We build service robots for hotels and sell them through dealers, who deliver, adapt and repair them. They ask for a small indoor robot with one locker that takes a room order from reception to the guest's door by itself.

1. Volume: 2,000 a year. Factory cost aim: €2,800 each, tooling apart.
2. Load: 10 kg, and a carton 210 mm wide, 230 mm deep and 220 mm high. The guest reaches in between 550 and 1,000 mm above the floor.
3. The locker stays locked on the way, even if someone leans on its door with 250 N. It opens within 4 s, takes no corridor space in doing so, and closes with no more than 50 N on a hand.
4. A spilt 200 ml cup stays in the locker while driving and braking. Drink spilt at the opening must not reach the electronics.
5. Size: at most 600 mm wide and 1,100 mm high. It turns on the spot in a lift. Two people lift it into a van: 60 kg at most, empty.
6. Driving: at least 0.8 m/s; 1:12 ramps fully loaded; from rest over 5 mm door strips and 30 mm lift gaps.
7. It sees people and stair edges ahead, and stops when its base touches something on any side. A stop button halts it within 0.3 m on the level, and so does loss of power.
8. Supply: 24 V, 6 hours' work, recharged within 8 hours. It uses both our 5 A docks, whose contacts stand 86 and 113 mm above the floor on one, 52 and 78 mm on the other.
9. With a flat battery, staff can still push it away and empty the locker.
10. Staff and guests operate it at the robot itself, and it can be seen in dim corridors.
11. Dealers change the battery without removing body covers. Hotels choose the main body colour per order.

The designer's answer:

## Loads from corridors and lifts

The mass budget is 47 kg. I size the drive for 52 kg empty and 62 kg loaded.

- 1:12 ramp: 62 × 9.81 × 0.083 = 50 N of thrust.
- Starting there at 1 m/s² adds 62 N, and rolling about 12 N: 124 N.
- Leaning guest: 250 N, plus the door's own weight, on the door drive.

## Choices that fix the layout

| Question | Chosen | Rejected, and why |
|---|---|---|
| Turning in a lift | Round base, driven axle through its centre | Axle 100 mm off centre: a 510 mm body sweeps about 710 mm |
| Uneven floors | Four swivel casters without springs, two sprung drive wheels | Six rigid wheels: a dip under a tyre takes its grip |
| Wheel guide | Upright rods | 100 mm swing arm pivoted at axle height: 68 N of thrust changes tyre load by 68 × 82.5/100 = 56 N |
| Door | Sinks into the body | Hinged: a 280 mm door swings into the corridor. Sliding round the side: it needs the place of the posts and side plates |
| Frame | Bent sheet and stock profile | Die-cast frame: large tools for 2,000 a year, against the cost aim |

## Keeping both tyres pressed down

Each hub motor sits in a milled aluminium block on two 16 mm rods. The spring is 20 mm shorter than free at 4.9 N/mm, so it presses with 98 N. The wheel unit's own 3.9 kg makes this 136 N at the tyre. At friction 0.5 the pair grips 136 N, above the 124 N for the ramp start.

A 6 mm anti-roll bar adds 6 N per mm of height difference. With one tyre in a 3 mm dip, 136 − 3 × 10.9 = 103 N remains.

The casters carry 608 − 272 = 336 N. As they trail by 16 mm, the front pair bears 336 × 185/338 = 184 N of it. A 5 mm strip under a 31.5 mm radius wheel asks 184 × 0.64 = 118 N, and a 30 mm gap 100 N, each plus about 10 N of rolling.

The strip therefore needs about 5.3 N m from each wheel. The direct-drive hub motor gives 8 N m rated and needs no separate gearbox, bearings or shaft, which serves the cost aim. At 0.9 m/s it turns at 104 of its 200 rpm.

Spring-applied 5 N m brakes give 2 × 5/0.0825 = 121 N, still under the grip. From 0.9 m/s the loaded robot stops in 0.9²/(2 × 121/62) = 0.21 m.

## A door that stays inside

The door is a slice of a 206 mm radius cylinder, 280 mm high, leaning out by 5°. The body narrows to 206 mm radius at the waist. An upright door with its top edge in the same place, 212 mm from the axis, would stick out there. Along the lean it moves in by 24 mm as it sinks.

A rack and a 33 mm pinion move it at 86 mm/s: 280 mm takes 3.3 s. The motor's rated 0.8 N m gives 48 N, and a current limit is set for 25 N at the closing edge.

The worm gear locks the door. A leaning guest puts 4.4 N m on a gearbox that holds 10. The pinion's 9 mm neck sees 42 MPa in bending and 31 MPa in shear, together about 70 MPa, which is low for C45 steel. Ball bearings on the door carrier run in acetal tracks.

The tray floor is 233 mm wide and takes a 210 mm wide carton up to 257 mm deep. Between the tray's rim and the screw heads in the ceiling, the mouth is clear from 639 to 886 mm.

## Spilt drink

The loose tray is 25 mm deep. The nearly empty robot brakes hardest, at 121/47 = 2.6 m/s², and the tray then still holds about 0.27 litres. Drink on the threshold runs down the door into a gutter, then through a hose to the floor, past the boards.

## Pieces, materials and processes

| Pieces | Material | Process, and what it asks |
|---|---|---|
| Shells, covers, skirt, bumpers, liner | ABS | Moulding: draft, even walls, bosses cored |
| Door | PC-ABS | Moulding, pulled square to its face |
| Tray, gutter | PP | Moulding, open upward |
| Light band, floor diffusers, camera window | Acrylic | Moulding |
| Base plate, bridge, side plates, shelf, brackets | Steel S235, 2–4 mm | Laser, bending where needed |
| Deck, door carrier | Aluminium 5052, 4 mm | Laser; the carrier also bent |
| Posts, jamb fillers | Aluminium 6063 | Profile, sawn and drilled or tapped |
| Axle blocks and caps | Aluminium 6061 | Milling |
| Standoffs, bridge spacers | Free-cutting steel | Turning |
| Rack, pinion | Steel C45 | Rack milled, pinion hobbed |
| Door tracks | Acetal | Milling |

At 2,000 a year moulding pays: tongues, bosses and pockets come out of the tool. One skirt half serves both ends, so it needs one mould. Paint lets each order choose the colour of the two body shells. The aluminium deck saves about 3 kg over steel; the base plate stays steel, low down.

## Seeing, touching and stopping

A laser scanner looks out of a slit about 265° round. A depth camera, tilted 45° down, sees the floor from 0.3 to 2.1 m ahead, beyond the stopping distance. Four drop sensors back it up.

Each bumper half floats on four rubber bobbins of 2.2 N/mm. Its switches should trip within 1.7 mm, at about 1.7 × 8.8 = 15 N.

One contact of the stop button cuts the brake coils, the other the wheel driver's enable. Lost power also drops the brakes. The button's head is red inside a yellow ring, so that anyone finds it: a dark head is easily overlooked, and some markets require red.

Motors, casters, battery, driver, computer, router, sensors and the 9.6 inch touchscreen are bought. Blue strips light the top and the floor.

## Power, docks and a flat battery

Electronics and brake coils draw up to 3.4 A, or 82 W. With some 22 W for driving, 720 Wh lasts 6.9 hours. Below 6 × 104/720 = 87% of its capacity an aged pack misses the 6 hours, so a larger one, or when to change it, has to be worked out. At 5 A, 30 Ah takes 6 hours with the electronics off. Left on, they take up to 2.8 A of it, and a full charge could need 30/2.2 = 14 hours. On the dock the computer therefore shuts down, the motion board opens the drive relay, and the power board then cuts off the computer and all 12 V units; the robot then starts more slowly. The motion board stays on to read the start key and takes up to 0.7 A: 30/4.3 = 7 hours. The bumpers carry one pair of contacts for each dock, and each pair has its own ideal diode.

Behind a hatch, a lock switch connects a 1.5 Ah reserve battery. It lifts the brakes, which alone would run 2.5 hours on it, and feeds the door.

## Assembly and service

Wheels, battery and bumpers go on the base plate, then the deck and its boards. The upper frame is built aside with locker and door, and bolted on. Its looms end in plugs. Shells, top and skirt follow.

Motor leads loop between the sliding blocks and the driver. The battery drops out below on its tray, with slack in its leads, so the covers stay on. On the floor the tray has only 38 mm under it, and the strapped pack is 144 mm high. Each dealer therefore gets a table 350 mm high with the first robot. Two people lift the robot onto it, a strap to a post holds it upright, and the battery comes down through a 240 × 170 mm window between the wheels.

## Check against the brief

| Need | Verdict |
|---|---|
| 1 Cost | Not costed, which must be done against the €2,800 before release; hub motors, sheet frame and shared skirt mould serve it |
| 2 Load, carton, reach | Met: 10 kg; 210 × 257 × 247 mm for the carton; 639–886 mm |
| 3 Door | Opening met: 3.3 s, stays inside; the drive holds 250 N downward by calculation; an inward lean of 250 N overturns the robot (see weak spots); the door's hold against it and the closing force to be tested |
| 4 Spills | By calculation 0.27 litres held when braking forwards, but only just 0.2 in reverse, with nothing left for sloshing: the tray needs a higher rim; this and drainage to be tested |
| 5 Size, mass | Met: 510 mm wide, at most 600 mm with the wider stance; 975 mm high; 47 kg budget (52 kg allowed for) |
| 6 Driving | 0.9 m/s met; ramp, strip and gap hold at friction 0.5, but the strip by only 136/128, or 6%: the spring force has to be worked out anew with the wider stance, and all tested |
| 7 Sensing, stopping | 0.21 m plus brake delay, for which the 0.3 m leaves 0.1 s; touch above the bumpers missed until the skirt floats too; all to be tested |
| 8 Supply | Met by calculation with a new battery: 6.9 h of work, and 7 h of recharge with the computer and 12 V units switched off on the dock; taper to be tested; both docks met |
| 9 Flat battery | Met while the reserve cells are fresh; how staff learn that they are spent is still to be designed |
| 10 Use, visibility | Met: touchscreen, two lights |
| 11 Service, colour | Met |

Weak spots:

- The narrow base suits lifts, but at 47 kg, or 461 N, a push of (461 − 272) × 153/900 = 32 N at the rim lifts the far casters. I estimate that 61 N overturns the robot with a caster against an edge. The casters must stand further out on a base up to 600 mm wide, which takes room in lifts; how far has to be worked out and tested. Even at its very edge they would hold only 461 × 300/900 = 154 N at the rim, less than a guest's 250 N, so a yellow label beside the screen also warns against leaning on it. A label prevents no fall, and ballast up to the allowed 60 kg would bring only 196 N. This stays open: the buyer must be asked for more width or mass.
- A brake stop asks 121 × 0.3 = 36 N m, but the casters hold only (461 − 272) × 0.153 = 29 N m, so the empty robot nods. The wider stance must prevent this too.
- Threshold spills end on the floor. People can slip there, so the hose must end in a bottle for at least 200 ml, which staff take out through a flap in the skirt and empty. Once full, it must overflow to the floor, not onto the electronics. Its place and the flap have to be worked out.
- The bumpers feel nothing above 88 mm, or above 134 mm at their raised panels. The skirt must float with them, so that it feels a touch too; the bobbins have to be worked out anew.

The model that follows doesn't show the wider stance, the bottle, the floating skirt, the tray's higher rim and the sign of spent reserve cells yet. They must be in it before you release it.

design.py (build123d, millimetres) builds the pieces and their assembly, and ends with product, the parts list, where each made piece names the folder of its shop programs. Its other words: bodies: what moves as one, the first standing still; joins: how the copies of a body hold; joints: a tree, each at 0 in the pose drawn; holds_by: the pair that keeps a setting, or hand, or load; loose: taken away before the rest moves; stops: copies that meet at the end of a range; couples: gears, screws, belts and cables; rolls: how it runs on the floor; springs: their two ends; order: each copy with the way it comes from, and how far; show: about six seconds of the product at work; along: threaded on before the wire is fixed; bends: pressed aside as the other moves; carries: the load of its use; yearly: how many are made in a year; spec: the ratings, loads, sizes and flows of such a product; drives: what moves each axis; tools: tool points with their payload; harnesses: wires and cables with their ends, holds and runs, cut to length. Part 1 of 4:

FILE: design.py
"""Hotel delivery robot: one locker with a sinking door, on a round differential-drive base.

The door faces -Y and the sensors +Y. The large mouldings have their origin on the robot's axis, at the floor.
"""
import math
from functools import cache

from build123d import *


# ---------------------------------------------------------------- Outside sizes
WALL, THIN_WALL, DRAFT = 3, 2.5, 1.5
BUMPER_Z, BUMPER_TOP, BUMPER_FOOT_R, BUMPER_R, BUMPER_GAP = 32, 88, 247.5, 254, 1.5
TAB_TOP, TAB_FOOT_HALF, TAB_TOP_HALF, TAB_CORNER, TAB_BACK_R, TAB_SIDE_GAP = 134, 59, 45, 16, 244, 5
CONTACT_SIZE, CONTACT_DEPTH, CONTACT_THREAD, CONTACT_SHANK = (24, 8), 10, 8.5, 6
FRONT_CONTACTS, REAR_CONTACTS = [(245.5, 113), (245.5, 86)], [(243.5, 78), (240.5, 52)]  # seat from the axis, height
SKIRT = [(249, 89.5), (244, 170), (229, 264.5)]  # radius, height
RING_Z, RING_TOP, RING_TOP_R, LEDGE_R = 265, 283, 226, 212
SLIT_Z, SLIT_TOP, SLIT_END_Y, SLIT_END_R, SLIT_NOSE = 301, 332, -35, 12, (45, 125)
WAIST_R, WAIST_Z, FLANK_R = 206, 578, 2220
RIM_R, RIM_Z, RIM_BLEND = 230.5, 900, 2.5
CROWN_FOOT, CROWN_SLOPE, CROWN_BLEND = (211, 922), 31, 20
FLAT_Z, FLAT_TILT = 950, 10
BAND_R, BAND_WIDTH, BAND_HALF_ANGLE, GROOVE_Z = 219, 17, 130, 902.5
WINDOW_SIZE, WINDOW_V = (214, 140), -18
WELL_Y, WELL_D, WELL_Z, EDGE_BLEND = 100, 44, 953, 2
STOP_HEAD, STOP_GRIP, STOP_STROKE = (38, 14), (7, 28, 8), 3
STOP_LABEL, LEAN_LABEL, LEAN_LABEL_X, LABEL_THICK = (25, 34), (28, 60), 128, 0.3  # a ring's radii, a label's sides
MIC_HOLES = [(-51, -137), (-17, -137), (17, -137), (51, -137), (-17, -114), (17, -114)]
GRILLE_RADII, GRILLE_FROM, GRILLE_SPAN, GRILLE_COUNT, PINHOLE = range(168, 204, 7), -24, 42, 19, 2.4
JAMB, JAMB_ANGLE, LIP_R, LIP_Y = (118, -135), 30, 172, -6
SILL, SILL_SLOPE, STEP_Z, FLANGE, FLANGE_Z = (206, 565), 58, 612, 6, 557
OPENING = [(146, 561), (151, 730), (167.5, 902)]  # half width, height
DOOR_EDGE, DOOR_LEAN, DOOR_R, DOOR_HEIGHT, DOOR_HALF_ANGLE = (0, -212, 879), 5, 206, 280, 47
DOOR_LEDGE, DOOR_RISE, DOOR_ROUND, DOOR_GAP, DOOR_TRAVEL = 32, 12, 4, 1.5, 280
HATCH, HATCH_PROUD = [(57, 392), (77, 406), (50, 472)], 0.8  # half width, height
SCOOP_TOP, SCOOP_TIP, SCOOP_CHIN, SCOOP_R, BROW_TILT = (227, 882), (189, 841), (217, 790), 300, 18
SLOT_SIZE, SLOT_Z = (156, 14), 863
SONAR_D, SONAR_HOLE, SONAR_PITCH, SONAR_Z = 16, 16.5, 26, 746
STRIP, STRIP_THICK = [(-24, 425), (24, 448), (24, 832), (-24, 809)], 2  # y, height
SCANNER_Y, SCANNER_SIDE = 172, 60

FLAT = Pos(0, 0, FLAT_Z) * Rot(FLAT_TILT, 0, 0)  # the face that carries the screen
DOOR = Pos(*DOOR_EDGE) * Rot(DOOR_LEAN, 0, 0)  # Z along the door's travel, Y into the robot


def pair(x, *rest):
    return [(x, *rest), (-x, *rest)]


def four(x, y, centre=(0, 0)):
    return [(centre[0] + i * x, centre[1] + j * y) for j in (1, -1) for i in (1, -1)]


def polar(r, degrees):
    return r * math.cos(math.radians(degrees)), r * math.sin(math.radians(degrees))


def tan(degrees):
    return math.tan(math.radians(degrees))


def body_radius(z):
    return WAIST_R + FLANK_R - math.sqrt(FLANK_R**2 - (z - WAIST_Z) ** 2)


# ---------------------------------------------------------------- Chassis sizes
PLATE, SHEET, THIN, LEAD_IN = 4, 3, 2, 0.5
COUNTERSINK = {3: 6.8, 4: 9.2}  # ISO 10642
CLEAR = {3: 3.4, 4: 4.5, 5: 5.5, 6: 6.6}  # ISO 273 medium
CLINCH_HOLE = {3: 4.2, 4: 5.4, 5: 6.4}
BOSS_D, PILOT_D, TAPPING_CLEAR = 7, 2.8, 3.8  # for 3.5 thread-forming screws
INSERT_BOSS = (5, 9.5)  # M4 heat-set insert
WASHER, SWITCH_WASHER, CONTACT_WASHER = (12, 4.3, 1.6), (7, 3.2, 0.5), (9, 3.2, 0.8)  # DIN 7349 M4, ISO 7089 M3, ISO 7093 M3
BASE_Z, BASE_R, DECK_Z, DECK_R = 40, 241, 234, 226
BASE_TOP, DECK_TOP = BASE_Z + PLATE, DECK_Z + PLATE
WHEEL_R, WHEEL_WIDTH, WHEEL_X, AXLE_D, AXLE_FLATS = 82.5, 46, 180, 17, 14  # 6.5 inch hub motor
# The casters stand as far fore and aft as their sweep allows; sideways the robot stands on the drive wheels and their anti-roll bar.
CASTERS, CASTER_HEIGHT, CASTER_R, CASTER_TRAIL, CASTER_BOLTS, CASTER_WELL = four(52, 169), 85, 31.5, 16, 45, 100
CASTER_TOP, SWIVEL_Z = CASTER_HEIGHT + PLATE, CASTER_HEIGHT - 14
CASTER_BRIDGE_TONGUE, CASTER_BRIDGE_LEG, CASTER_BRIDGE_FOOT, CASTER_BRIDGE_Y = 94, 106, 129, (87, 132, 176, 200)
CASTER_BRIDGE_SCREWS = pair(122, 141) + pair(122, 167)
# Each drive wheel rises and falls alone on two upright rods, so its tyre's 136 N change with neither thrust nor braking.
SLIDE_X, BLOCK_WIDTH, BLOCK_HEIGHT, BLOCK_TOP, BLOCK_Y, DROOP, BUMP = 128, 40, 15, 82, (-68, 85), 15, 13
ROD_D, ROD_Y, ROD_HOLE = 16, 48, 17
RODS, BLOCK_RODS = four(SLIDE_X, ROD_Y), [(0, ROD_Y), (0, -ROD_Y)]
BUSHING, BUSHING_FLANGE, BUSHING_COUNTERBORE = (28, 70), (37, 6), (7.5, 4.1)  # LMK16LUU
BUSHING_SCREWS = [polar(19, a) for a in range(45, 360, 90)]
BAR_D, BAR_BEND, BAR_Y, BAR_END_Y, BAR_BORE, EYE_Y, EYE = 6, 24, 150, 66, 6.1, 77, (18, 9)
BAR_CLAMP, BAR_CLAMPS, BAR_CLAMP_SCREWS = (30, 34, 13), pair(87, BAR_Y), [(0, 10), (0, -10)]  # DIN 3015-1, one half
BAR_Z = CASTER_TOP + BAR_CLAMP[2]
EYE_SHANK = BAR_Z - BLOCK_TOP + BLOCK_HEIGHT
# The cap is bolted face to face on the block, which so stays flat under its bushings; two set screws press the axle on its seat.
CAP_Z, CAP_LENGTH, CAP_HEIGHT, CAP_SCREWS = BLOCK_TOP, 56, 20, four(13, 20)
SEAT_WIDTH, SEAT_DEPTH, CAP_SEAT_DEPTH = 17.1, 6.5, 7.6
AXLE_SCREWS, AXLE_SCREW_LENGTH = pair(9, 0), 8
SPRING_D, SPRING_WIRE, SPRING_COILS, SPRING_FITTED, SPRING_FREE, SPRING_POCKET = 34, 3.5, 11, 90, 110, (35, 3)
SPRING_Z = CAP_Z + CAP_HEIGHT - SPRING_POCKET[1]
BUFFER_D, BUFFER_HEIGHT = 18, 8
SPRING_SEAT_D, SPIGOT_D, SPRING_PILOT = 35, 18, (26, 10)
SPRING_SEAT_HEIGHT, SPIGOT_LENGTH = DECK_Z - SPRING_Z - SPRING_FITTED, SPRING_FITTED - BUFFER_HEIGHT - BUMP
PILLAR_D, PILLAR_THREAD, STANDOFFS, SPACERS = 16, {4: 10, 6: 15}, pair(174, -98) + pair(146, 106), pair(90, 55) + pair(186, -52)
STANDOFF_LENGTH = DECK_Z - BASE_TOP
BATTERY, STRAP_HALF, STRAP_WIDTH, STRAP_SCREWS = (140, 154, 136), 94, 50, four(86, 14)
BATTERY_WINDOWS, TRAY_SIZE, TRAY_EDGE, TRAY_SCREWS = [(148, 163), (192, 56)], (224, 144), (140, 18), four(104, 60)
PAD_SIZE, PAD_CORNER, PAD_THICK, PAD_SQUEEZED = (120, 46), 4, 6, 4
# Each bumper floats on a steel carrier and four upright bobbins, which shear in every direction. A push from any side
# trips one of its two switches within 1.7 mm. At 4.5 mm the bumper lies on the base plate's edge, still proud of the skirt.
BOBBIN_D, BOBBIN_LENGTH, FLOAT_R, FLOAT_WIDTH, FEELER_ANGLE = 12, 20, 229, 12, 45
BOBBINS, FLOAT_Z = [polar(FLOAT_R, a) for a in (17, 61, 119, 163)], BASE_TOP + BOBBIN_LENGTH
FLOAT_TABS, FLOAT_TAB_WIDTH, FLOAT_SCREW_Z = [(70, 218, 227), (205, 102, 128.5)], 10, 76  # x, y of the root, y of the face
FLOAT_FINGERS, FLOAT_FINGER_R = (6, 20, 54, 126, 160, 174), 248.3
BUMPER_BOSSES = [p for x, _, y in FLOAT_TABS for p in pair(x, y, FLOAT_SCREW_Z)]
FEELER, FEELER_SCREWS, FEELER_REACH = (28, 16, 10), [(11.1, 5.15), (-11.1, -5.15)], 17.7  # V3 microswitch, DIN 41635 form A
SWITCH_PLATE, SWITCH_PLATE_Y, SWITCH_SLOTS, SWITCH_SETTING = (34, 39), -8.5, pair(8, -19), 4
DROP_SENSORS, DROP_SCREWS, SIGHT_HOLE = [(0, 214), *pair(176, 108), (0, -212)], pair(14, 0), 10
GLOW_RADII, GLOW_Z, GLOW_ARC, GLOW_EAR_R, GLOW_EARS = (227, 240), 20, 173.6, 221, (-54, 0, 54)
GLOW_TURNS, GLOW_LEAD, BAND_LEAD = (3, 177), 304, polar(BAND_R, 115)
RING_CUPS = [polar(202, a) for a in (42, 138, 222, 318)]
SKIRT_BOSSES, DRIVER_HOLE = [polar(218, a) for a in (12, 66, 114, 168)], 12
MAIN_SWITCH_Y = -228
MAIN_SWITCH_SCREWS = pair(16, MAIN_SWITCH_Y)
DRIVER_Y, DRIVER_SCREWS = -135, four(62, 36, (0, 135))
DECK_HOLES, CABLE_HOLE = pair(62, -132) + [(0, 100)], 40
POWER_AT, MOTION_AT, HEAD_BOARD_AT = (-76, -42), (76, -42), (0, 20)
BOARD_SIZE, HEAD_BOARD_SIZE, BOARD_THICK, BOARD_MARGIN, BOARD_CORNER, BOARD_POST = (130, 100), (90, 60), 1.6, 5, 3, 12
MOUNT_THICK, MOUNT_SIZE, MOUNT_SCREWS, SCANNER_SCREWS = 8, (90, 50), four(38, 16), four(22, 18)

# ---------------------------------------------------------------- Frame, locker and door drive sizes
BRIDGE_Z, BRIDGE_R, BRIDGE_BACK, BRIDGE_HOLES = 333, 213, -88, pair(108, 22)
BRIDGE_TOP, SHELF_Z, HEAD_Z = BRIDGE_Z + PLATE, 603, 889
SHELF_TOP, HEAD_TOP = SHELF_Z + SHEET, HEAD_Z + THIN
SPACER_LENGTH, SHELF_LEG_LENGTH, SHELF_LEGS = BRIDGE_Z - DECK_TOP, SHELF_Z - BRIDGE_TOP, pair(70, -76)
COVER_SCREWS = pair(125, -15) + [(0, 112)]
POST, POST_X, POST_Y, POST_BORE, POST_THREAD = 20, 163, 75, 4.2, 14  # 20 x 20 profile, slot 6
POST_SLOT = [(10, 3.1), (8.2, 3.1), (8.2, 5.5), (6.7, 5.5), (4, 2.8)]
POSTS, POST_LENGTH = four(POST_X, POST_Y), HEAD_Z - BRIDGE_TOP
SIDE_X, SIDE_Z = POST_X - POST / 2 - SHEET, (BRIDGE_TOP, 800)  # the side plates stand on the bridge, flush with the posts
SIDE_SCREWS = [(y, z) for y in (POST_Y, -POST_Y) for z in (355, 785)]
SHELF_SCREWS, SIDE_TIES, TIE_Y, LIMIT_TIE_Y = [(0, 586), (46, 586)], (486, 632, 778), 36, 16
LUG_X, LUG_Z, STAYS, STAY_PAD_X, STAY_HEAD_X = 185, 380, pair(12, 788), 210.5, 215
STAY_LENGTH = STAY_PAD_X - SIDE_X - SHEET
LINER_HALF, LINER_BACK, LINER_CORNER, LINER_SCREWS = 123, 160, 40, four(90, 95) + pair(90, 0)
LINER_HEIGHT, TRAY_FEET, TRAY_RIM = HEAD_Z - SHELF_TOP - 0.5, 3, 27
DOOR_BOSSES = four(38, 105, (0, -150))
CARRIER_Y, CARRIER_KNEE, CHEEK_X, CHEEK_Y, CHEEK_Z, FLAG_Y, FLAG_Z = 17, 60, 135, (72, 133), (-268, -142), 162, -205
PANEL_R, PANEL_Z, PANEL_GAP, PANEL_SLOT, PANEL_SCREWS = 171, (-260, 8), 2.5, 10, pair(42, -85) + pair(42, -238)
PANEL_RIBS, PANEL_UPRIGHTS = (-3, -125, -256), (-88, -56, -28, 28, 56, 88)
ROLLER_Y, ROLLER_Z, ROLLER_D = 120, (-255, -155), 16  # 625 bearings
ROLLER_SHIM = 4.5  # 3 to 6, to suit the bent carrier: the rollers' domed screw heads guide the door sideways on the grooves' floors
TRACK_SIZE, TRACK_Y, GROOVE_WIDTH, GROOVE_DEPTH = (412, 40, 12), 126, 16.2, 9.5
TRACK_Z, GROOVE_RUN = (sum(ROLLER_Z) - DOOR_TRAVEL) / 2, ROLLER_Z[1] - ROLLER_Z[0] + DOOR_TRAVEL
TRACK_SCREWS, TRACK_COUNTERBORE = [(u, 12) for u in (-180, -60, 60, 180)], (8, 5)
LIMIT_Y, LIMIT_Z, LIMIT_EAR = 155, (FLAG_Z, FLAG_Z - DOOR_TRAVEL), 14
MODULE, PINION_TEETH, RACK_TEETH, BACKLASH = 1.5, 22, 66, 0.15
RACK_WIDTH, RACK_HEIGHT, RACK_SCREWS, RACK_SCREW_Z = 10, 14, (4, 23, 42, 61), 5.5  # screws: under which teeth
# The drive holds a guest who leans on the door: 250 N ask 4.4 N m of the gearbox's 10, and 70 MPa of the pinion's neck.
PINION_WIDTH, PINION_NECK, NECK_FILLET, PINION_HUB, PINION_BORE, PINION_BORE_DEPTH = 8, (9, 6.5), 1.5, (24, 16), 12, 12
PINION_Y, PINION_Z = 26.5, -318
PINION_END = PINION_WIDTH / 2 + PINION_NECK[1] + PINION_HUB[1]
SET_SCREW_D, SET_SCREW_Z, SHAFT_FLAT = 5, PINION_END - 6, 1
PITCH, PINION_R = math.pi * MODULE, MODULE * PINION_TEETH / 2
RACK_X, RACK_Z = MODULE - PINION_R - RACK_HEIGHT, PINION_Z - 2.5 * PITCH
RACK_HOLES = [(RACK_X + RACK_SCREW_Z, RACK_Z + k * PITCH) for k in RACK_SCREWS]
PINION = DOOR * Plane((0, PINION_Y, PINION_Z), (-1, 0, 0), (0, 1, 0)).location  # it runs inside the door, behind the panel
PINION_TURN = math.degrees(DOOR_TRAVEL / PINION_R)
# The slot's far edge backs the pinion's neck and so keeps the rack in mesh. A tail, screwed to the carrier, does this for the shut door.
TAIL_X, TAIL_Z, TAIL_CORNER, TAIL_BOSSES = (40, 31), PINION_Z - 10, 4, [(25, -312), (25, -290)]
GEARBOX_Y, GEARBOX_SCREWS, MOTOR_STUDS, MESH_HOLE = 58, four(18, 18), pair(46, -112), 5.8
# Beside each edge of the door a filler closes the locker's mouth; the carrier's cheek runs between two pile strips that lap, and a third meets the shell.
FILLER_LINE = [(SIDE_X + SHEET + THIN / 2, 98), (SIDE_X + SHEET + THIN / 2, 66.5), (142, 77.5), (142, 104)]  # mid-wall, in the door's frame
FILLER_Z, FILLER_LENGTH, FILLER_SCREWS = -140, 300, [(89, 40), (89, -40)]
PILE, PILE_Y, OUTER_PILE_Y, PILE_Z = (276, 9, 8), 99.5, 70.5, -142
WIPER_R, WIPER_THICK, WIPER_PRESS, WIPER_NOTCH, WIPER_NOTCHES = 160, 1, 0.5, 6, (-38, -22, 22, 38)
# What is spilt on the threshold runs down the door into a gutter, and through a hose to the floor.
GUTTER_RADII, GUTTER_Y, GUTTER_END, GUTTER_FLOOR = (156, 216), 44, (157, -60), -DOOR_HEIGHT - DOOR_TRAVEL - 6
GUTTER_SCREWS, SUMP_HALF, SUMP_Z, SUMP_FALL, SPOUT = pair(90, -75) + pair(138, -52), 42, 264, 5, (9, 8.2, 18)
HOSE, HOSE_BEND, SPOUT_Y, DRAIN_Y = (11, 8), 40, -152, -197
HOSE_LINE = [(SPOUT_Y, SUMP_Z - 4), (SPOUT_Y, 210), (DRAIN_Y, 140), (DRAIN_Y, BUMPER_Z)]
COMPUTER_Y, COMPUTER_SCREWS, ROUTER_Y, ROUTER_SCREWS = 50, four(71, 35), 160, pair(56, 0)
FAN_AT, FAN_SCREWS = (0, -59), four(20, 20)
POCKET_Y, POCKET_SCREWS, KEYPAD_Z, MAGNETS, SPRUE_HOLE = -190, pair(52, 412), 435, pair(24, 411), (10, 462)
SERVICE_Y, SERVICE_SCREWS, KEYPAD_SCREW_X = POCKET_Y + THIN_WALL, pair(24, -172), 29
RESERVE_Z, RESERVE_SCREW_X = 320, 31
SCREEN_SIZE, SCREEN_STRAP_X, SCREEN_STRAP_Y = (228, 154, 16), 74, (-148, -124, -96, 64, 92, 116)
SCREEN_BOSS_Y, TOP_SCREW_Y = (-109, 77), (-139, 107)
TOP_SCREWS = [p for y in TOP_SCREW_Y for p in pair(SCREEN_STRAP_X, y)]
SPEAKER_AT, SPEAKER_Z, SPEAKER_EARS = (174, -10), 922, 42
SONAR_Y, SONAR_SCREW_X = 198, 30
CAMERA_TILT = 45  # it sees the floor, and a stair's edge, from 0.3 to 2.1 m ahead of the bumper
CAMERA = Pos(0, 212, 872.5) * Rot(-CAMERA_TILT, 0, 0)  # the middle of the camera's front face
CAMERA_SIZE, CAMERA_SCREWS = (80, 20, 20), pair(22, -10)

# ---------------------------------------------------------------- Catalogue sizes of bought units
AXLE_LENGTH, RIM_SEAT_R, DRIVER_HEIGHT, FAN_HEIGHT, DROP_HEIGHT, STOP_DEPTH, DOOR_MOTOR_END = 66, 66, 30, 12, 16, 30, 110
COMPUTER, ROUTER, SMA_D = (130, 110, 50), (100, 60, 26), 6.35
WORM_CASE, WORM_OFFSET, RESERVE = ((-25, 45), (-25, 38), (0, 36)), 22, (54, 106, 19)
ANTENNAS = pair(35, 15, ROUTER[2])
TIE_MOUNT, DROP_FLANGE, SWITCH_NECK = (12.5, 12.5, 3.5), 2.5, 4
PLUGS = {"XT60": (15.5, 8.2, 8), "MR30": (11.7, 5.5, 6), "RJ45": (11.7, 8, 13), "USB-A": (12, 4.5, 12), "USB-C": (8.3, 2.5, 6.5),  # width, height, depth
         **{f"JST XH {n}": (2.5 * n + 2.3, 5.7, 5) for n in (2, 4)}, **{f"JST PH {n}": (2 * n + 1.8, 4.5, 4.5) for n in (2, 3, 4, 6, 10)}}
DISPLAY_SIZE, DISPLAY_ROOM, MIC_SIZE, MIC_V, STRIP_HEIGHT = (207, 129, 2), 1.2, (116, 38, 6), -126, 2


def under_screen(y):
    """Height of the screen's back face."""
    return FLAT_Z + y * tan(FLAT_TILT) - (WALL + SCREEN_SIZE[2]) / math.cos(math.radians(FLAT_TILT))


SCREEN_BOSS_Z = (under_screen(SCREEN_STRAP_Y[2]), under_screen(SCREEN_STRAP_Y[3]))
UP, DOWN, RIGHT, LEFT, FRONT, REAR = (0, 0, 1), (0, 0, -1), (1, 0, 0), (-1, 0, 0), (0, 1, 0), (0, -1, 0)
ON_BASE, HANGING = (Align.CENTER, Align.CENTER, Align.MIN), (Align.CENTER, Align.CENTER, Align.MAX)

# Sockets of the bought units, in their own coordinates: plug, mouth, way out, row of pins
SOCKETS = {
    "Battery": {"power": ("XT60", (-48, -55, BATTERY[2]), UP, RIGHT), "switch": ("JST XH 2", (15, -55, BATTERY[2]), UP, RIGHT)},
    "Wheel driver": {"power": ("XT60", (-35, 0, DRIVER_HEIGHT), UP, FRONT), "bus": ("JST PH 6", (35, 0, DRIVER_HEIGHT), UP, RIGHT),
                     **{f"phases {s}": ("MR30", (55 * s, -3, 20), (s, 0, 0), UP) for s in (1, -1)},
                     **{f"sensors {s}": ("JST PH 10", (55 * s, -24, 20), (s, 0, 0), FRONT) for s in (1, -1)}},
    "Computer": {"power": ("JST XH 4", (-65, -20, 26), LEFT, FRONT), "network": ("RJ45", (65, 24, 20), RIGHT, FRONT), "camera": ("USB-A", (65, 4, 30), RIGHT, FRONT),
                 "fan": ("JST PH 2", (-35, -55, 20), REAR, RIGHT)},
    "Router": {"power": ("JST XH 2", (-50, 20, 16), LEFT, FRONT), "computer": ("RJ45", (50, -16, 16), RIGHT, FRONT),
               "scanner": ("RJ45", (-50, -18, 16), LEFT, FRONT), "screen": ("RJ45", (-50, 0, 16), LEFT, FRONT)},
    "Depth camera": {"data": ("USB-C", (CAMERA_SIZE[0] / 2, -13, 0), RIGHT, FRONT)},
    "Door motor": {"lead": ("JST PH 6", (DOOR_MOTOR_END, WORM_OFFSET, WORM_CASE[2][1] / 2), RIGHT, FRONT)},
    "Limit switch": {"lead": ("JST PH 3", (6, 0, 6), RIGHT, FRONT)},
    "Ultrasonic pair": {"data": ("JST PH 4", (0, 0, -6), DOWN, FRONT)},
    "Screen": {"power": ("JST XH 2", (114, 20, -8), RIGHT, FRONT), "network": ("RJ45", (-114, 56, -9), LEFT, FRONT), "microphones": ("JST PH 4", (0, -50, -16), DOWN, RIGHT),
               **{f"speaker {s}": ("JST PH 2", (114 * s, -30, -8), (s, 0, 0), FRONT) for s in (1, -1)}},
}


# ---------------------------------------------------------------- Shared features
def outline(points, radius=0, grow=0):
    """A polygon, grown all round, with rounded corners."""
    turn = sum(a[0] * b[1] - a[1] * b[0] for a, b in zip(points, [*points[1:], points[0]]))
    with BuildSketch() as sketch:
        Polygon(*(points if turn > 0 else points[::-1]), align=None)
        if grow:
            offset(amount=grow, kind=Kind.INTERSECTION)
        if radius:
            fillet(sketch.vertices(), radius + grow)
    return sketch.sketch


def both_sides(half):
    return [*half, *[(-x, y) for x, y in reversed(half)]]


def turned(points, arc=360, start=0):
    """A profile of (radius, height) points, revolved about Z."""
    with BuildPart() as part:
        revolve(Rot(0, 0, start) * (Plane.XZ * outline(points)), Axis.Z, arc)
    return part.part


def drafted(shape, plane, depth, grow=0, angle=DRAFT):
    """A prism of the sketch shape(grow) that narrows by its draft on the way from the plane."""
    with BuildPart() as part:
        loft([plane * shape(grow), plane.offset(depth) * shape(grow - abs(depth) * tan(angle))], ruled=True)
    return part.part


def block(x, y, z):
    """A box between limits."""
    return Solid.make_box(x[1] - x[0], y[1] - y[0], z[1] - z[0], Plane((x[0], y[0], z[0])))


def facing(point, direction):
    return Plane(origin=point, z_dir=direction).location


def across(y):
    """The upright plane at y, drawn on as (x, height); its normal is -Y."""
    return Plane.XZ.offset(-y)


def bosses(tips, direction, within, room, pilot=PILOT_D, outer=BOSS_D, length=40, cored=18):
    """Drafted screw bosses from their tips into a wall, cored down to the room's surface."""
    places = [facing(tip, direction) for tip in tips]
    with BuildPart() as pins:
        with Locations(*places):
            Cone(pilot / 2, pilot / 2 - cored * tan(0.55), cored, align=ON_BASE)
        add(room, mode=Mode.INTERSECT)
    with BuildPart() as part:
        with Locations(*places):
            Cone(outer / 2, outer / 2 + length * tan(0.75), length, align=ON_BASE)
        add(within, mode=Mode.INTERSECT)
        add(pins.part, mode=Mode.SUBTRACT)
    return part.part


# ---------------------------------------------------------------- The skin; each form takes an inset from the outside
ALL = (-400, 400)


def flank(inset, low, high):
    """The waisted body's half section."""
    with BuildSketch(Plane.XZ) as sketch:
        with BuildLine():
            arc = ThreePointArc(*[(body_radius(z) - inset, z) for z in (low, (low + high) / 2, high)])
            Polyline(arc @ 1, (0, high), (0, low), arc @ 0)
        make_face()
    return sketch.sketch


@cache
def body(inset, start, low=RING_TOP - 5, high=RIM_Z + 5):
    """Half of the waisted body: start 0 is the sensor side, 180 the door side."""
    with BuildPart() as part:
        revolve(Rot(0, 0, start) * flank(inset, low, high), Axis.Z, 180)
    return part.part


def seam_lap(inset, low, depth):
    """The inner part of the wall at both seams, carried on toward the door side."""
    with BuildPart() as part:
        extrude(flank(inset, low, RIM_Z) - flank(WALL + (inset < WALL / 2), low, RIM_Z), depth, dir=REAR)
        mirror(about=Plane.YZ)
    return part.part


def brow(inset):
    """The scoop's convex face, which looks forward and down."""
    with BuildPart() as part:
        with Locations(Pos(0, *SCOOP_TOP) * Rot(-BROW_TILT, 0, 0) * Pos(0, -SCOOP_R, 0)):
            Cylinder(SCOOP_R - inset, 400)
    return part.part


@cache
def sensor_form(inset):
    tip, chin = Vector(SCOOP_TIP), Vector(SCOOP_CHIN)
    high, low = tip + (tip - chin) * 1.5, chin + (chin - tip) * 0.5
    with BuildPart() as scoop:
        extrude(Plane.YZ * outline([(high.X, high.Y), (low.X, low.Y), (260, low.Y), (260, high.Y)], grow=inset), 150, both=True)
        add(brow(inset), mode=Mode.SUBTRACT)
    with BuildPart() as part:
        add(body(inset, 0) if inset else body(0, 0, SLIT_TOP, RIM_Z))
        add(scoop.part, mode=Mode.SUBTRACT)
    return part.part


def camera_slot(grow):
    with BuildSketch() as sketch:
        with Locations((0, SLOT_Z)):
            SlotOverall(SLOT_SIZE[0] + 2 * grow, SLOT_SIZE[1] + 2 * grow)
    return sketch.sketch


def hatch_outline(grow):
    return outline(both_sides(HATCH), 7, grow)


@cache
def hatch_pocket(inset):
    return drafted(hatch_outline, across(POCKET_Y + inset), 35, inset - 0.5, -2)


def opening_outline(grow):
    (x0, z0), (x1, z1), (x2, z2) = OPENING
    with BuildSketch() as sketch:
        with BuildLine():
            for s in (1, -1):
                ThreePointArc((s * (x0 + grow), z0 - grow), (s * (x1 + grow), z1), (s * (x2 + grow), z2))
            Line(*pair(x0 + grow, z0 - grow))
            Line(*pair(x2 + grow, z2))
        make_face()
        fillet(sketch.vertices().group_by(Axis.Y)[0], 5 + grow)
    return sketch.sketch


@cache
def opening(grow):
    """The door shell's cut-out for the surround."""
    return drafted(opening_outline, across(-110), 130, grow + 0.7, 1)


def jamb_y(x):
    return JAMB[1] - (x - JAMB[0]) * tan(JAMB_ANGLE)


def door_form(inset, low=-640, arc=360):
    """The door's leaning cylinder with its sloping top, in the door's frame."""
    slope = DOOR_RISE / DOOR_LEDGE
    edge = -inset * (math.hypot(1, slope) - slope)
    return Pos(0, DOOR_R, 0) * turned([(0, low), (DOOR_R - inset, low), (DOOR_R - inset, edge), (100, edge + (DOOR_R - inset - 100) * slope), (0, 80)], arc, 270 - arc / 2)


@cache
def recess(inset):
    """What the jambs, the step and the sloping sill take out of the body."""
    foot = SILL[0] - inset / math.sin(math.radians(SILL_SLOPE))
    with BuildPart() as part:
        extrude(Plane.XY.offset(SILL[1] - 25) * outline(both_sides([(400, jamb_y(400)), (90, jamb_y(90))]), grow=inset), 400)
        add(turned([(0, SILL[1] - 30), (foot + 30 / tan(SILL_SLOPE), SILL[1] - 30), (foot - 60 / tan(SILL_SLOPE), SILL[1] + 60), (0, SILL[1] + 60)]), mode=Mode.SUBTRACT)
        add((DOOR * door_form(inset - DOOR_GAP - WALL)) & block(ALL, ALL, (500, STEP_Z)), mode=Mode.SUBTRACT)
    return part.part


@cache
def crown(inset):
    """The top's cone, cut off by the sloping flat."""
    radius = CROWN_FOOT[0] - inset / math.sin(math.radians(CROWN_SLOPE))
    with BuildPart() as part:
        with Locations((0, 0, CROWN_FOOT[1] - 50)):
            Cone(radius + 50 / tan(CROWN_SLOPE), radius - 80 / tan(CROWN_SLOPE), 130, align=ON_BASE, rotation=(0, 0, -90))
        split(bisect_by=Plane(FLAT).offset(-inset), keep=Keep.BOTTOM)
        if not inset:
            fillet(part.faces().filter_by(GeomType.PLANE).sort_by(Axis.Z)[-1].edges(), CROWN_BLEND)
    return part.part


def top_plan(grow):
    """The top from above: the rim, the two jambs and the lip over the door."""
    with BuildSketch() as sketch:
        with Locations(Rot(0, 0, -90)):
            Circle(RIM_R + grow)
        add(outline(both_sides([(400, jamb_y(400)), (90, jamb_y(90))]), grow=-grow), mode=Mode.SUBTRACT)
        with Locations((0, LIP_Y)):
            Circle(LIP_R + grow)
        fillet([v for v in sketch.vertices() if abs(v.X) < 130], 14 - grow)
    return sketch.sketch


def band_plan(grow):
    with BuildSketch() as sketch:
        with BuildLine(mode=Mode.PRIVATE):
            arc = CenterArc((0, 0), BAND_R, 90 - BAND_HALF_ANGLE, 2 * BAND_HALF_ANGLE)
        SlotArc(arc, BAND_WIDTH + 2 * grow)
    return sketch.sketch


@cache
def top_form(inset):
    with BuildPart() as part:
        add(drafted(top_plan, Plane.XY.offset(RIM_Z - inset / 10), 80, -inset, 2))
        add(crown(inset), mode=Mode.INTERSECT)
        if not inset:
            fillet(part.edges(Select.NEW), RIM_BLEND)
        add(drafted(band_plan, Plane.XY.offset(GROOVE_Z - inset), 40, inset - 0.3, -DRAFT), mode=Mode.SUBTRACT)
        with Locations((0, WELL_Y, WELL_Z - inset)):
            Cone(WELL_D / 2 - 1 + inset, WELL_D / 2 + 1 + inset, 40, align=ON_BASE, mode=Mode.SUBTRACT)
        if not inset:
            fillet([e for e in part.edges(Select.LAST) if e.bounding_box().min.Z > WELL_Z + 1], EDGE_BLEND)
    return part.part


def band_form(inset):
    """The light band, which stands a little proud of the cone."""
    r, z = CROWN_FOOT
    with BuildPart() as part:
        with BuildSketch(Plane.YZ.rotated((0, 0, 180))):
            with BuildLine():
                arc = ThreePointArc(*[(BAND_R + d, z + (r - BAND_R - d) * tan(CROWN_SLOPE) + rise - 1.17 * inset) for d, rise in ((-10, -0.3), (0, 1.5), (10, -0.3))])
                Polyline(arc @ 1, (BAND_R + 10, RIM_Z), (BAND_R - 10, RIM_Z), arc @ 0)
            make_face()
        revolve(axis=Axis.Z)
        add(drafted(band_plan, Plane.XY.offset(GROOVE_Z - inset / 10), 30, -0.35 - 0.8 * inset, 1), mode=Mode.INTERSECT)
    return part.part


def tab_outline(grow, wider=0):
    spread = (TAB_FOOT_HALF - TAB_TOP_HALF) / (TAB_TOP - BUMPER_TOP)
    return outline(both_sides([(TAB_FOOT_HALF + wider + 40 * spread, BUMPER_TOP - 40), (TAB_TOP_HALF + wider, TAB_TOP)]), TAB_CORNER, grow)


def skirt_notch():
    """It lets the bumper's raised panel float sideways through the whole stroke."""
    return tab_outline(BUMPER_GAP, TAB_SIDE_GAP - BUMPER_GAP)


@cache
def skirt_form(inset):
    with BuildPart() as part:
        with BuildSketch(Plane.XZ):
            with BuildLine():
                arc = ThreePointArc(*[(r - inset, z) for r, z in SKIRT])
                Polyline(arc @ 1, (0, SKIRT[2][1]), (0, SKIRT[0][1]), arc @ 0)
            make_face()
        revolve(axis=Axis.Z)
        if inset:
            split(bisect_by=Plane.XY.offset(SKIRT[2][1] - inset), keep=Keep.BOTTOM)
    return part.part


def ring_form(inset):
    return turned([(0, RING_Z), (SKIRT[2][0] - inset, RING_Z), (RING_TOP_R - inset, RING_TOP - inset), (0, RING_TOP - inset)])


def ring_cups(grow):
    """Screw cups on which the trim ring stands on the deck."""
    floor = DECK_TOP + THIN_WALL - grow
    with BuildPart() as part:
        with Locations(*[(x, y, floor) for x, y in RING_CUPS]):
            Cone(4.8 + grow, 5.8 + grow, RING_TOP - floor, align=ON_BASE)
    return part.part


def bumper_form(inset):
    return turned([(0, BUMPER_Z), (BUMPER_FOOT_R - inset, BUMPER_Z), (BUMPER_R - inset, BUMPER_TOP - 6), (BUMPER_R - inset, TAB_TOP + 5), (0, TAB_TOP + 5)], 180)


def contact_outline(grow):
    with BuildSketch() as sketch:
        SlotOverall(CONTACT_SIZE[0] + 2 * grow, CONTACT_SIZE[1] + 2 * grow)
    return sketch.sketch


def contact_pocket(y, z, inset):
    return Pos(0, 0, z) * drafted(contact_outline, across(y - inset), -20, 0.1 + inset, -1)


def slit_core(grow):
    return outline(both_sides([(250, SLIT_END_Y - 30), SLIT_NOSE]), 6, grow)


@cache
def deck_cover_form(inset):
    """The slit's floor with its rounded edge, and the wedge behind the scanner that closes the slit."""
    with BuildPart() as wedge:
        add(drafted(slit_core, Plane.XY.offset(SLIT_Z - 5), BRIDGE_Z - SLIT_Z + 5 - inset, -inset, 3))
        add(turned([(0, SLIT_Z - 6), (217 - inset, SLIT_Z - 6), (215 - inset, BRIDGE_Z + 1), (0, BRIDGE_Z + 1)], start=-90), mode=Mode.INTERSECT)
    with BuildPart() as part:
        add(turned([(0, RING_TOP), (body_radius(RING_TOP) - inset, RING_TOP), (body_radius(SLIT_Z) - inset, SLIT_Z - inset), (0, SLIT_Z - inset)], start=-90))
        fillet(part.faces().sort_by(Axis.Z)[-1].edges(), 5 - inset)
        add(wedge.part)
    return part.part


def stay_pads(side):
    """Flat pads inside a shell at both seams, which lie on the stays."""
    with BuildPart() as part:
        with Locations(*pair(STAY_PAD_X + 5, side * 26, STAYS[0][1])):
            Box(10, 45, PILLAR_D)
        add(body(WALL / 2, 90 - 90 * side), mode=Mode.INTERSECT)
    return part.part


def stay_holes():
    """Countersunk holes through the pads, which the side strips cover."""
    r, head = CLEAR[4] / 2, COUNTERSINK[4] / 2
    hole = turned([(0, -2 * WALL), (r, -2 * WALL), (r, r - head), (head + THIN, THIN), (0, THIN)]).transform_geometry(Matrix())
    return [facing((s * STAY_HEAD_X, y, z), (s, 0, 0)) * hole for s in (1, -1) for y, z in STAYS]


# ---------------------------------------------------------------- Outer mouldings
def make_top_cover():
    room, within = top_form(WALL), crown(WALL / 2)
    with BuildPart() as part:
        add(top_form(0))
        add(room, mode=Mode.SUBTRACT)
        inner = body_radius(RIM_Z - 4) - WALL - 0.3  # spigot inside the body shells
        add(turned([(inner - 1.7, RIM_Z - 4), (inner - 0.5, RIM_Z - 4), (inner, RIM_Z + 1), (inner - 2, RIM_Z + 1)], 240, -30))
        with BuildSketch(Plane.XY.offset(RIM_Z - 1)):
            with Locations((0, WINDOW_V * math.cos(math.radians(FLAT_TILT)))):
                RectangleRounded(WINDOW_SIZE[0], WINDOW_SIZE[1] * math.cos(math.radians(FLAT_TILT)), 2)
            with Locations((0, WELL_Y)):
                Circle(8.1)  # 16 mm panel hole, IEC 60947-5-1
            with Locations(BAND_LEAD):  # under the light band
                Circle(2.5)
            with Locations(*MIC_HOLES, *[p for r in GRILLE_RADII for k in range(GRILLE_COUNT) for p in pair(*polar(r, GRILLE_FROM + k * GRILLE_SPAN / (GRILLE_COUNT - 1)))]):
                Circle(PINHOLE / 2)
        extrude(amount=85, mode=Mode.SUBTRACT)
        add(bosses(SCREEN_BOSSES + SPEAKER_BOSSES, UP, within, crown(WALL)))
    return part.part


SCREEN_BOSSES = [p for y, z in zip(SCREEN_BOSS_Y, SCREEN_BOSS_Z) for p in pair(SCREEN_STRAP_X, y, z)]
SPEAKER_BOSSES = [p for s in (1, -1) for p in pair(SPEAKER_AT[0], SPEAKER_AT[1] + s * SPEAKER_EARS, SPEAKER_Z)]


def make_light_band():
    with BuildPart() as part:
        add(band_form(0))
        add(band_form(WALL), mode=Mode.SUBTRACT)
    return part.part


def sensor_shell_moulding():
    with BuildPart() as part:
        add(sensor_form(0))
        add(sensor_form(WALL), mode=Mode.SUBTRACT)
        with BuildSketch(across(240)):
            add(camera_slot(0))
        extrude(amount=50, mode=Mode.SUBTRACT)
        add(seam_lap(1.6, SLIT_TOP, 2.8))  # tongue
        add(stay_pads(1))
        tips = pair(LUG_X, POST_Y + POST / 2 + SHEET, LUG_Z) + pair(SONAR_SCREW_X, SONAR_Y, SONAR_Z)
        add(bosses(tips, FRONT, body(WALL / 2, 0), body(WALL, 0)))
    return part.part


def make_sensor_shell():
    with BuildPart() as part:
        add(sensor_shell_moulding())
        add(stay_holes(), mode=Mode.SUBTRACT)
        with Locations(*[facing(p, FRONT) for p in pair(SONAR_PITCH / 2, SONAR_Y, SONAR_Z)]):
            Hole(SONAR_HOLE / 2, 20)
    return part.part


def door_shell_moulding():
    with BuildPart() as part:
        add(body(0, 180, RING_TOP, RIM_Z))
        add(body(WALL, 180) - hatch_pocket(THIN_WALL), mode=Mode.SUBTRACT)
        add(hatch_pocket(0), mode=Mode.SUBTRACT)
        add(opening(0), mode=Mode.SUBTRACT)
        slit = [(1, RING_TOP - 1), (1, SLIT_TOP + 0.4), (SLIT_END_Y - 0.5, SLIT_TOP - 0.4), (SLIT_END_Y - 0.5, RING_TOP - 1)]
        with BuildSketch(Plane.YZ) as end:
            add(outline(slit))
            fillet(end.vertices().sort_by_distance(slit[2])[0], SLIT_END_R)
        extrude(amount=250, both=True, mode=Mode.SUBTRACT)
        add(seam_lap(1.4, SLIT_TOP - 2, 3), mode=Mode.SUBTRACT)  # rebate
        add(stay_pads(-1))
        with BuildSketch(across(POCKET_Y + 5)):  # the pocket's floor
            with Locations((0, KEYPAD_Z - 10)):
                RectangleRounded(72, 48, 4)
            with Locations(*POCKET_SCREWS):
                Circle(CLEAR[4] / 2)
        extrude(amount=6, mode=Mode.SUBTRACT)
    return part.part


def make_door_shell():
    with BuildPart() as part:
        add(door_shell_moulding())
        add(stay_holes(), mode=Mode.SUBTRACT)
        with Locations(facing((0, POCKET_Y, SPRUE_HOLE[1]), FRONT)):  # where the sprue is drilled out
            Hole(SPRUE_HOLE[0] / 2, 5)
    return part.part


def make_door_surround():
    with BuildPart() as part:
        add(body(0, 180, 540, RIM_Z) & opening(-0.2))
        add(body(WALL + 0.05, 180, FLANGE_Z, RIM_Z) & opening(FLANGE))  # bonding flange behind the shell
        add(body(WALL + 1.8, 180) - recess(THIN_WALL), mode=Mode.SUBTRACT)
        add(recess(0), mode=Mode.SUBTRACT)
        add(DOOR * door_form(-DOOR_GAP), mode=Mode.SUBTRACT)
    return part.part


def make_door():
    slope = DOOR_RISE / DOOR_LEDGE
    drop, back = WALL * math.hypot(1, slope), DOOR_R - DOOR_LEDGE
    with BuildPart() as part:
        with BuildSketch(mode=Mode.PRIVATE) as section:
            Polygon((DOOR_R, -DOOR_HEIGHT), (DOOR_R, 0), (back, DOOR_RISE), (back, DOOR_RISE - drop), (DOOR_R - WALL, WALL * slope - drop), (DOOR_R - WALL, 0.1 - DOOR_HEIGHT), align=None)
            fillet(section.vertices().sort_by_distance((DOOR_R, 0))[0], DOOR_ROUND)
            fillet(section.vertices().sort_by_distance((DOOR_R - WALL, WALL * slope - drop))[0], DOOR_ROUND - WALL)
        revolve(Pos(0, DOOR_R, 0) * Rot(0, 0, 270 - DOOR_HALF_ANGLE) * (Plane.XZ * section.sketch), Axis((0, DOOR_R, 0), UP), 2 * DOOR_HALF_ANGLE)
        add(bosses([(x, CARRIER_Y, z) for x, z in DOOR_BOSSES], REAR, door_form(WALL / 2), door_form(WALL)))
        for x in (-20, 20):  # stiffening ribs
            rib = drafted(lambda grow: outline([(x - 0.6, -265), (x + 0.6, -265), (x + 0.6, -15), (x - 0.6, -15)], grow=grow), across(12), 10, 0, -1)
            add(rib & door_form(WALL / 2))
    return part.part


def make_hatch():
    with BuildPart() as part:
        add(body(-HATCH_PROUD, 180))
        add(drafted(hatch_outline, across(POCKET_Y), 35, -1), mode=Mode.INTERSECT)
        fillet(part.edges(Select.NEW), HATCH_PROUD)
        add(body(THIN_WALL - HATCH_PROUD, 180), mode=Mode.SUBTRACT)
        add(bosses([(x, SERVICE_Y - 0.5, z) for x, z in MAGNETS], REAR, body(0.5, 180), body(THIN_WALL - HATCH_PROUD, 180), 4.5, 9))
        with Locations(*[facing((x, SERVICE_Y, z), REAR) for x, z in MAGNETS]):
            Cylinder(3.05, 3, align=ON_BASE, mode=Mode.SUBTRACT)
    return part.part


def make_camera_window():
    with BuildPart() as part:
        add(brow(1) & drafted(camera_slot, across(195), -35, 0.1, 1))
        add(brow(WALL + 0.05) & drafted(camera_slot, across(195), -35, 2.5, 1))  # bonding flange
        add(brow(WALL + 1.5), mode=Mode.SUBTRACT)
        add(body(WALL + 0.05, 0) + drafted(camera_slot, across(190), -45, 0.25, 1), mode=Mode.INTERSECT)
    return part.part


def make_right_strip():
    with BuildPart() as part:
        for z in range(STRIP[0][1] - 5, STRIP[2][1] + 20, 20):
            with BuildSketch(Plane.XY.offset(z)):
                with BuildLine():
                    back, face = [CenterArc((0, 0), body_radius(z) + d, -10, 20) for d in (0.1, STRIP_THICK)]
                    Line(back @ 0, face @ 0)
                    Line(back @ 1, face @ 1)
                make_face()
        loft(ruled=True)
        add(drafted(lambda grow: outline(STRIP, 6, grow), Plane.YZ.offset(200), 30), mode=Mode.INTERSECT)
    return part.part


def make_left_strip():
    with BuildPart() as part:
        mirror(make_right_strip(), about=Plane.YZ)
    return part.part


def make_deck_cover():
    with BuildPart() as part:
        add(deck_cover_form(0))
        add(deck_cover_form(WALL), mode=Mode.SUBTRACT)
        split(bisect_by=Plane((0, SLIT_END_Y + 1, RING_TOP), z_dir=(0, 1, tan(1))))
        with BuildSketch(Plane.XY.offset(SLIT_Z)):
            with Locations((0, SCANNER_Y)):
                RectangleRounded(SCANNER_SIDE + 2, SCANNER_SIDE + 2, 5)
        extrude(amount=-WALL, mode=Mode.SUBTRACT)
        with Locations(*[(x, y, BRIDGE_Z) for x, y in COVER_SCREWS]):
            Cone(BOSS_D / 2, BOSS_D / 2 + 0.2, 12, align=HANGING)
            Hole(PILOT_D / 2, 12)
        with Locations(*[(x, y, BRIDGE_Z) for x, y in SPACERS[:2]]):
            Hole(PILLAR_D / 2 + 0.3, WALL)
        with Locations(*[(x, y, BRIDGE_Z) for x, y in BRIDGE_HOLES]):
            Hole(CABLE_HOLE / 2 + 2, WALL)
        with Locations(*[(x, y + COMPUTER_Y, BRIDGE_Z) for x, y in COMPUTER_SCREWS]):
            Hole(CLEAR[5] / 2, WALL)
    return part.part


def make_trim_ring():
    with BuildPart() as part:
        add(ring_form(0))
        add(ring_form(WALL), mode=Mode.SUBTRACT)
        with BuildSketch(Plane.XY.offset(RING_TOP)):
            Circle(LEDGE_R)
            with Locations(*RING_CUPS):
                Circle(14, mode=Mode.SUBTRACT)
        extrude(amount=-WALL, mode=Mode.SUBTRACT)
        add(ring_cups(THIN_WALL))
        add(ring_cups(0), mode=Mode.SUBTRACT)
        with Locations(*[(x, y, DECK_TOP) for x, y in RING_CUPS]):
            Hole(CLEAR[4] / 2, WALL)
    return part.part


def make_skirt_half():
    with BuildPart() as part:
        add(skirt_form(0))
        add(skirt_form(WALL), mode=Mode.SUBTRACT)
        Cylinder(LEDGE_R, RING_Z, align=ON_BASE, mode=Mode.SUBTRACT)
        add(bosses([(x, y, DECK_TOP) for x, y in SKIRT_BOSSES], UP, skirt_form(WALL / 2), skirt_form(WALL), *INSERT_BOSS, cored=24))
        extrude(Plane.XZ * skirt_notch(), -260, mode=Mode.SUBTRACT)
        split(bisect_by=across(0.15), keep=Keep.BOTTOM)
    return part.part


def bumper(contacts):
    """Half of the floating bumper, with the raised panel and pockets for two charging contacts."""
    with BuildPart() as lip:
        add(drafted(tab_outline, across(225), -35, 0.5))
        add(drafted(tab_outline, across(225), -35, 0.5 - THIN_WALL) & bumper_form(WALL), mode=Mode.SUBTRACT)
        add(turned([(TAB_BACK_R, BUMPER_TOP - 1), (BUMPER_R, BUMPER_TOP - 2), (BUMPER_R, TAB_TOP + 2), (TAB_BACK_R, TAB_TOP + 2)], 180), mode=Mode.INTERSECT)
        face = lip.faces().sort_by_distance((0, 2 * BUMPER_R, (BUMPER_TOP + TAB_TOP) / 2))[0]
        fillet([e for e in face.edges() if (e @ 0.5).Z > BUMPER_TOP], RIM_BLEND)
    with BuildPart() as part:
        add(bumper_form(0))
        add(bumper_form(WALL), mode=Mode.SUBTRACT)
        edges = [(BUMPER_FOOT_R - 13, BUMPER_Z - 1.5), (BUMPER_FOOT_R + 17, BUMPER_Z + 3), (BUMPER_R + 17, BUMPER_TOP - 3), (BUMPER_R - 13, BUMPER_TOP + 1.5)]
        add(turned(edges, start=-90), mode=Mode.INTERSECT)  # both edges are bevelled for draft
        split(bisect_by=across(BUMPER_GAP), keep=Keep.BOTTOM)
        add(lip.part)
        for y, z in contacts:
            add(contact_pocket(y, z, THIN) & bumper_form(1))
            add(contact_pocket(y, z, 0), mode=Mode.SUBTRACT)
            with Locations(facing((0, y, z), FRONT)):
                Hole(CONTACT_SHANK / 2 + 0.15, THIN)
        add(bosses(BUMPER_BOSSES, FRONT, bumper_form(1), bumper_form(WALL)))
    return part.part


def make_front_bumper():
    return bumper(FRONT_CONTACTS)


def make_rear_bumper():
    return bumper(REAR_CONTACTS)


def glow_form(inset):
    inner, outer = GLOW_RADII
    section = [(inner + inset + 0.8, GLOW_Z + inset), (outer - inset - 0.8, GLOW_Z + inset), (outer - inset, BASE_Z + inset), (inner + inset, BASE_Z + inset)]
    return turned(section, GLOW_ARC + inset, -(GLOW_ARC + inset) / 2)


def make_glow_diffuser():
    with BuildPart() as part:
        add(glow_form(0))
        with BuildSketch(Plane.XY.offset(BASE_Z)):  # ears
            with Locations(*[Rot(0, 0, a) * Pos(GLOW_EAR_R, 0) for a in GLOW_EARS]):
                with Locations((3, 0)):
                    RectangleRounded(18, 12, 3)
                Circle(CLEAR[4] / 2, mode=Mode.SUBTRACT)
        extrude(amount=-THIN_WALL)
        add(glow_form(THIN_WALL), mode=Mode.SUBTRACT)
    return part.part


def make_charge_contact():
    with BuildPart() as part:
        extrude(contact_outline(0), CONTACT_DEPTH)
        Cylinder(CONTACT_SHANK / 2, THIN, align=HANGING)  # passes the bumper's wall, so that the terminal is clamped on brass alone
        with Locations((0, 0, -THIN)):
            Hole(1.5, CONTACT_THREAD)
    return part.part

# ---------------------------------------------------------------- Chassis
def holes(points, d):
    """Round holes in the sketch in hand; a tapped hole is drawn at its thread's diameter."""
    with Locations(*points):
        Circle(d / 2, mode=Mode.SUBTRACT)


def windows(points, size, radius):
    with Locations(*points):
        RectangleRounded(*size, radius, mode=Mode.SUBTRACT)


def shifted(points, by):
    return [(x + by[0], y + by[1]) for x, y in points]


def board_holes(size, centre=(0, 0)):
    return four(size[0] / 2 - BOARD_MARGIN, size[1] / 2 - BOARD_MARGIN, centre)


def faces_of(points, thickness):
    """The corners of a wall's left and right face, from its mid-thickness points."""
    line = [Vector(p) for p in points]
    normals = [Vector(0, 0, 1).cross(b - a).normalized() for a, b in zip(line, line[1:])]
    mitres = [normals[0], *[(a + b) / (1 + a.dot(b)) for a, b in zip(normals, normals[1:])], normals[-1]]
    return [[p + m * s * thickness / 2 for p, m in zip(line, mitres)] for s in (1, -1)]


def bent(points, thickness):
    """The section of a sheet along these mid-thickness points, with an inside radius of one thickness."""
    left, right = faces_of(points, thickness)
    with BuildSketch() as sketch:
        Polygon(*right, *left[::-1], align=None)
        for k in range(1, len(points) - 1):
            turns_left = (left[k] - left[k - 1]).cross(left[k + 1] - left[k]).Z > 0
            inside, outside = (left[k], right[k]) if turns_left else (right[k], left[k])
            fillet(sketch.vertices().sort_by_distance(inside)[0], thickness)
            fillet(sketch.vertices().sort_by_distance(outside)[0], 2 * thickness)
    return sketch.sketch


ENDS = (Rot(0, 0, 0), Rot(0, 0, 180))  # the sensor side and the door side
SWITCH_PLATES = [end * Rot(0, 0, s * (FEELER_ANGLE - 90)) * Pos(0, FLOAT_R, BASE_TOP) for end in ENDS for s in (1, -1)]
FEELERS = [place * Pos(0, 0, PLATE) for place in SWITCH_PLATES]
DROP_PLACES = [Pos(x, y, BASE_TOP) for x, y in DROP_SENSORS]
GLOW_SCREWS = [polar(GLOW_EAR_R, turn + a) for turn in GLOW_TURNS for a in GLOW_EARS]


def plan_of(places, points):
    return [tuple((place * Pos(*p)).position)[:2] for place in places for p in points]


def make_base_plate():
    with BuildPart() as part:
        with BuildSketch():
            Circle(BASE_R)
            windows(pair(WHEEL_X, 0), (WHEEL_WIDTH + 10, 170), 6)
            for size in BATTERY_WINDOWS:
                windows([(0, 0)], size, 4)
            holes(CASTERS, CASTER_WELL)
            windows([Rot(0, 0, GLOW_LEAD) * Pos(BASE_R, 0)], (24, 12), 3)
            holes(DROP_SENSORS + [(0, MAIN_SWITCH_Y)], SIGHT_HOLE)
            holes([(0, DRAIN_Y)], HOSE[0])
            holes(STANDOFFS + RODS, CLEAR[6])
            holes(pair(SLIDE_X, 0), 6)
            holes(plan_of(ENDS, SKIRT_BOSSES), DRIVER_HOLE)
            holes(plan_of(ENDS, CASTER_BRIDGE_SCREWS) + TRAY_SCREWS, 4)
            holes(plan_of(ENDS, BOBBINS) + plan_of(SWITCH_PLATES, SWITCH_SLOTS) + GLOW_SCREWS, 4)
            holes(plan_of(DROP_PLACES, DROP_SCREWS) + MAIN_SWITCH_SCREWS, 3)
        extrude(amount=PLATE)
    return part.part


CASTER_SCREWS = [p for centre in CASTERS[:2] for p in four(CASTER_BOLTS / 2, CASTER_BOLTS / 2, centre)]
BAR_SCREWS = [p for clamp in BAR_CLAMPS for p in shifted(BAR_CLAMP_SCREWS, clamp)]


def make_caster_bridge():
    tongue, near, waist, far = CASTER_BRIDGE_Y
    leg, foot, top = CASTER_BRIDGE_LEG + PLATE / 2, BASE_TOP + PLATE / 2, CASTER_HEIGHT + PLATE / 2
    with BuildPart() as part:
        extrude(across(far) * bent(both_sides([(CASTER_BRIDGE_FOOT, foot), (leg, foot), (leg, top)]), PLATE), far - tongue)
        with BuildSketch():
            add(outline(both_sides([(CASTER_BRIDGE_TONGUE, tongue), (CASTER_BRIDGE_TONGUE, near), (200, near), (200, waist), (98, waist), (78, far)])))
            windows([(0, -DRAIN_Y)], (HOSE[0] + 3, HOSE[0] + 3), 3)
            holes(CASTER_SCREWS, 6)  # for self-clinching studs
            holes(CASTER_BRIDGE_SCREWS, CLEAR[4])
            holes(DRIVER_SCREWS, 4)
            holes(BAR_SCREWS, 6)
        extrude(amount=100, mode=Mode.INTERSECT)
    return part.part


BLOCK_SCREWS = [p for rod in BLOCK_RODS for p in shifted(BUSHING_SCREWS, rod)]


def make_axle_block():
    with BuildPart() as part:
        with Locations((0, sum(BLOCK_Y) / 2)):
            Box(BLOCK_WIDTH, BLOCK_Y[1] - BLOCK_Y[0], BLOCK_HEIGHT, align=HANGING)
        Box(BLOCK_WIDTH, SEAT_WIDTH, SEAT_DEPTH, align=HANGING, mode=Mode.SUBTRACT)
        with Locations(*BLOCK_RODS):
            Hole(ROD_HOLE / 2)
        with Locations(*CAP_SCREWS, (0, EYE_Y)):
            Hole(3)
        with Locations(*BLOCK_SCREWS):
            Hole(2)
    return part.part


def make_axle_cap():
    with BuildPart() as part:
        Box(BLOCK_WIDTH, CAP_LENGTH, CAP_HEIGHT, align=HANGING)
        Box(BLOCK_WIDTH, SEAT_WIDTH, CAP_SEAT_DEPTH, align=HANGING, mode=Mode.SUBTRACT)
        with Locations(*CAP_SCREWS):
            Hole(CLEAR[6] / 2)
        with Locations(*AXLE_SCREWS):
            Hole(SET_SCREW_D / 2)
        with Locations((0, 0, -CAP_HEIGHT)):
            Hole(SPRING_POCKET[0] / 2, SPRING_POCKET[1])
    return part.part


def make_anti_roll_bar():
    """It twists only when one wheel stands higher than the other: 6 N for each mm between them."""
    with BuildPart() as part:
        with BuildLine() as path:
            FilletPolyline(*both_sides([(SLIDE_X, BAR_END_Y), (SLIDE_X, BAR_Y)]), radius=BAR_BEND)
        with BuildSketch(Plane((SLIDE_X, BAR_END_Y, 0), z_dir=FRONT)):
            Circle(BAR_D / 2)
        sweep(path=path.line)
    return part.part


def make_switch_plate():
    """Its slots let the switch be set up to the bumper's wall as moulded."""
    with BuildPart() as part:
        with BuildSketch():
            with Locations((0, SWITCH_PLATE_Y)):
                RectangleRounded(*SWITCH_PLATE, 4)
            holes(FEELER_SCREWS, 3)
            with Locations(*SWITCH_SLOTS):
                SlotCenterToCenter(SWITCH_SETTING, CLEAR[4], rotation=90, mode=Mode.SUBTRACT)
        extrude(amount=PLATE)
    return part.part


def make_spring_seat():
    with BuildPart() as part:
        Cylinder(SPRING_SEAT_D / 2, SPRING_SEAT_HEIGHT, align=ON_BASE)
        Cylinder(SPIGOT_D / 2, SPIGOT_LENGTH, align=HANGING)
        chamfer(part.edges().sort_by(Axis.Z)[0], 1)
        Cylinder(SPRING_PILOT[0] / 2, SPRING_PILOT[1], align=HANGING)
        with Locations((0, 0, SPRING_SEAT_HEIGHT), (0, 0, -SPIGOT_LENGTH)):
            Hole(3, PILLAR_THREAD[6])
    return part.part


def pillar(length, thread):
    with BuildPart() as part:
        Cylinder(PILLAR_D / 2, length, align=ON_BASE)
        chamfer(part.edges().filter_by(GeomType.CIRCLE), LEAD_IN)
        with Locations((0, 0, 0), (0, 0, length)):
            Hole(thread / 2, PILLAR_THREAD[thread])
    return part.part


def make_standoff():
    return pillar(STANDOFF_LENGTH, 6)


def make_bridge_spacer():
    return pillar(SPACER_LENGTH, 6)


def make_shell_stay():
    return pillar(STAY_LENGTH, 4)


def make_shelf_leg():
    return pillar(SHELF_LEG_LENGTH, 4)
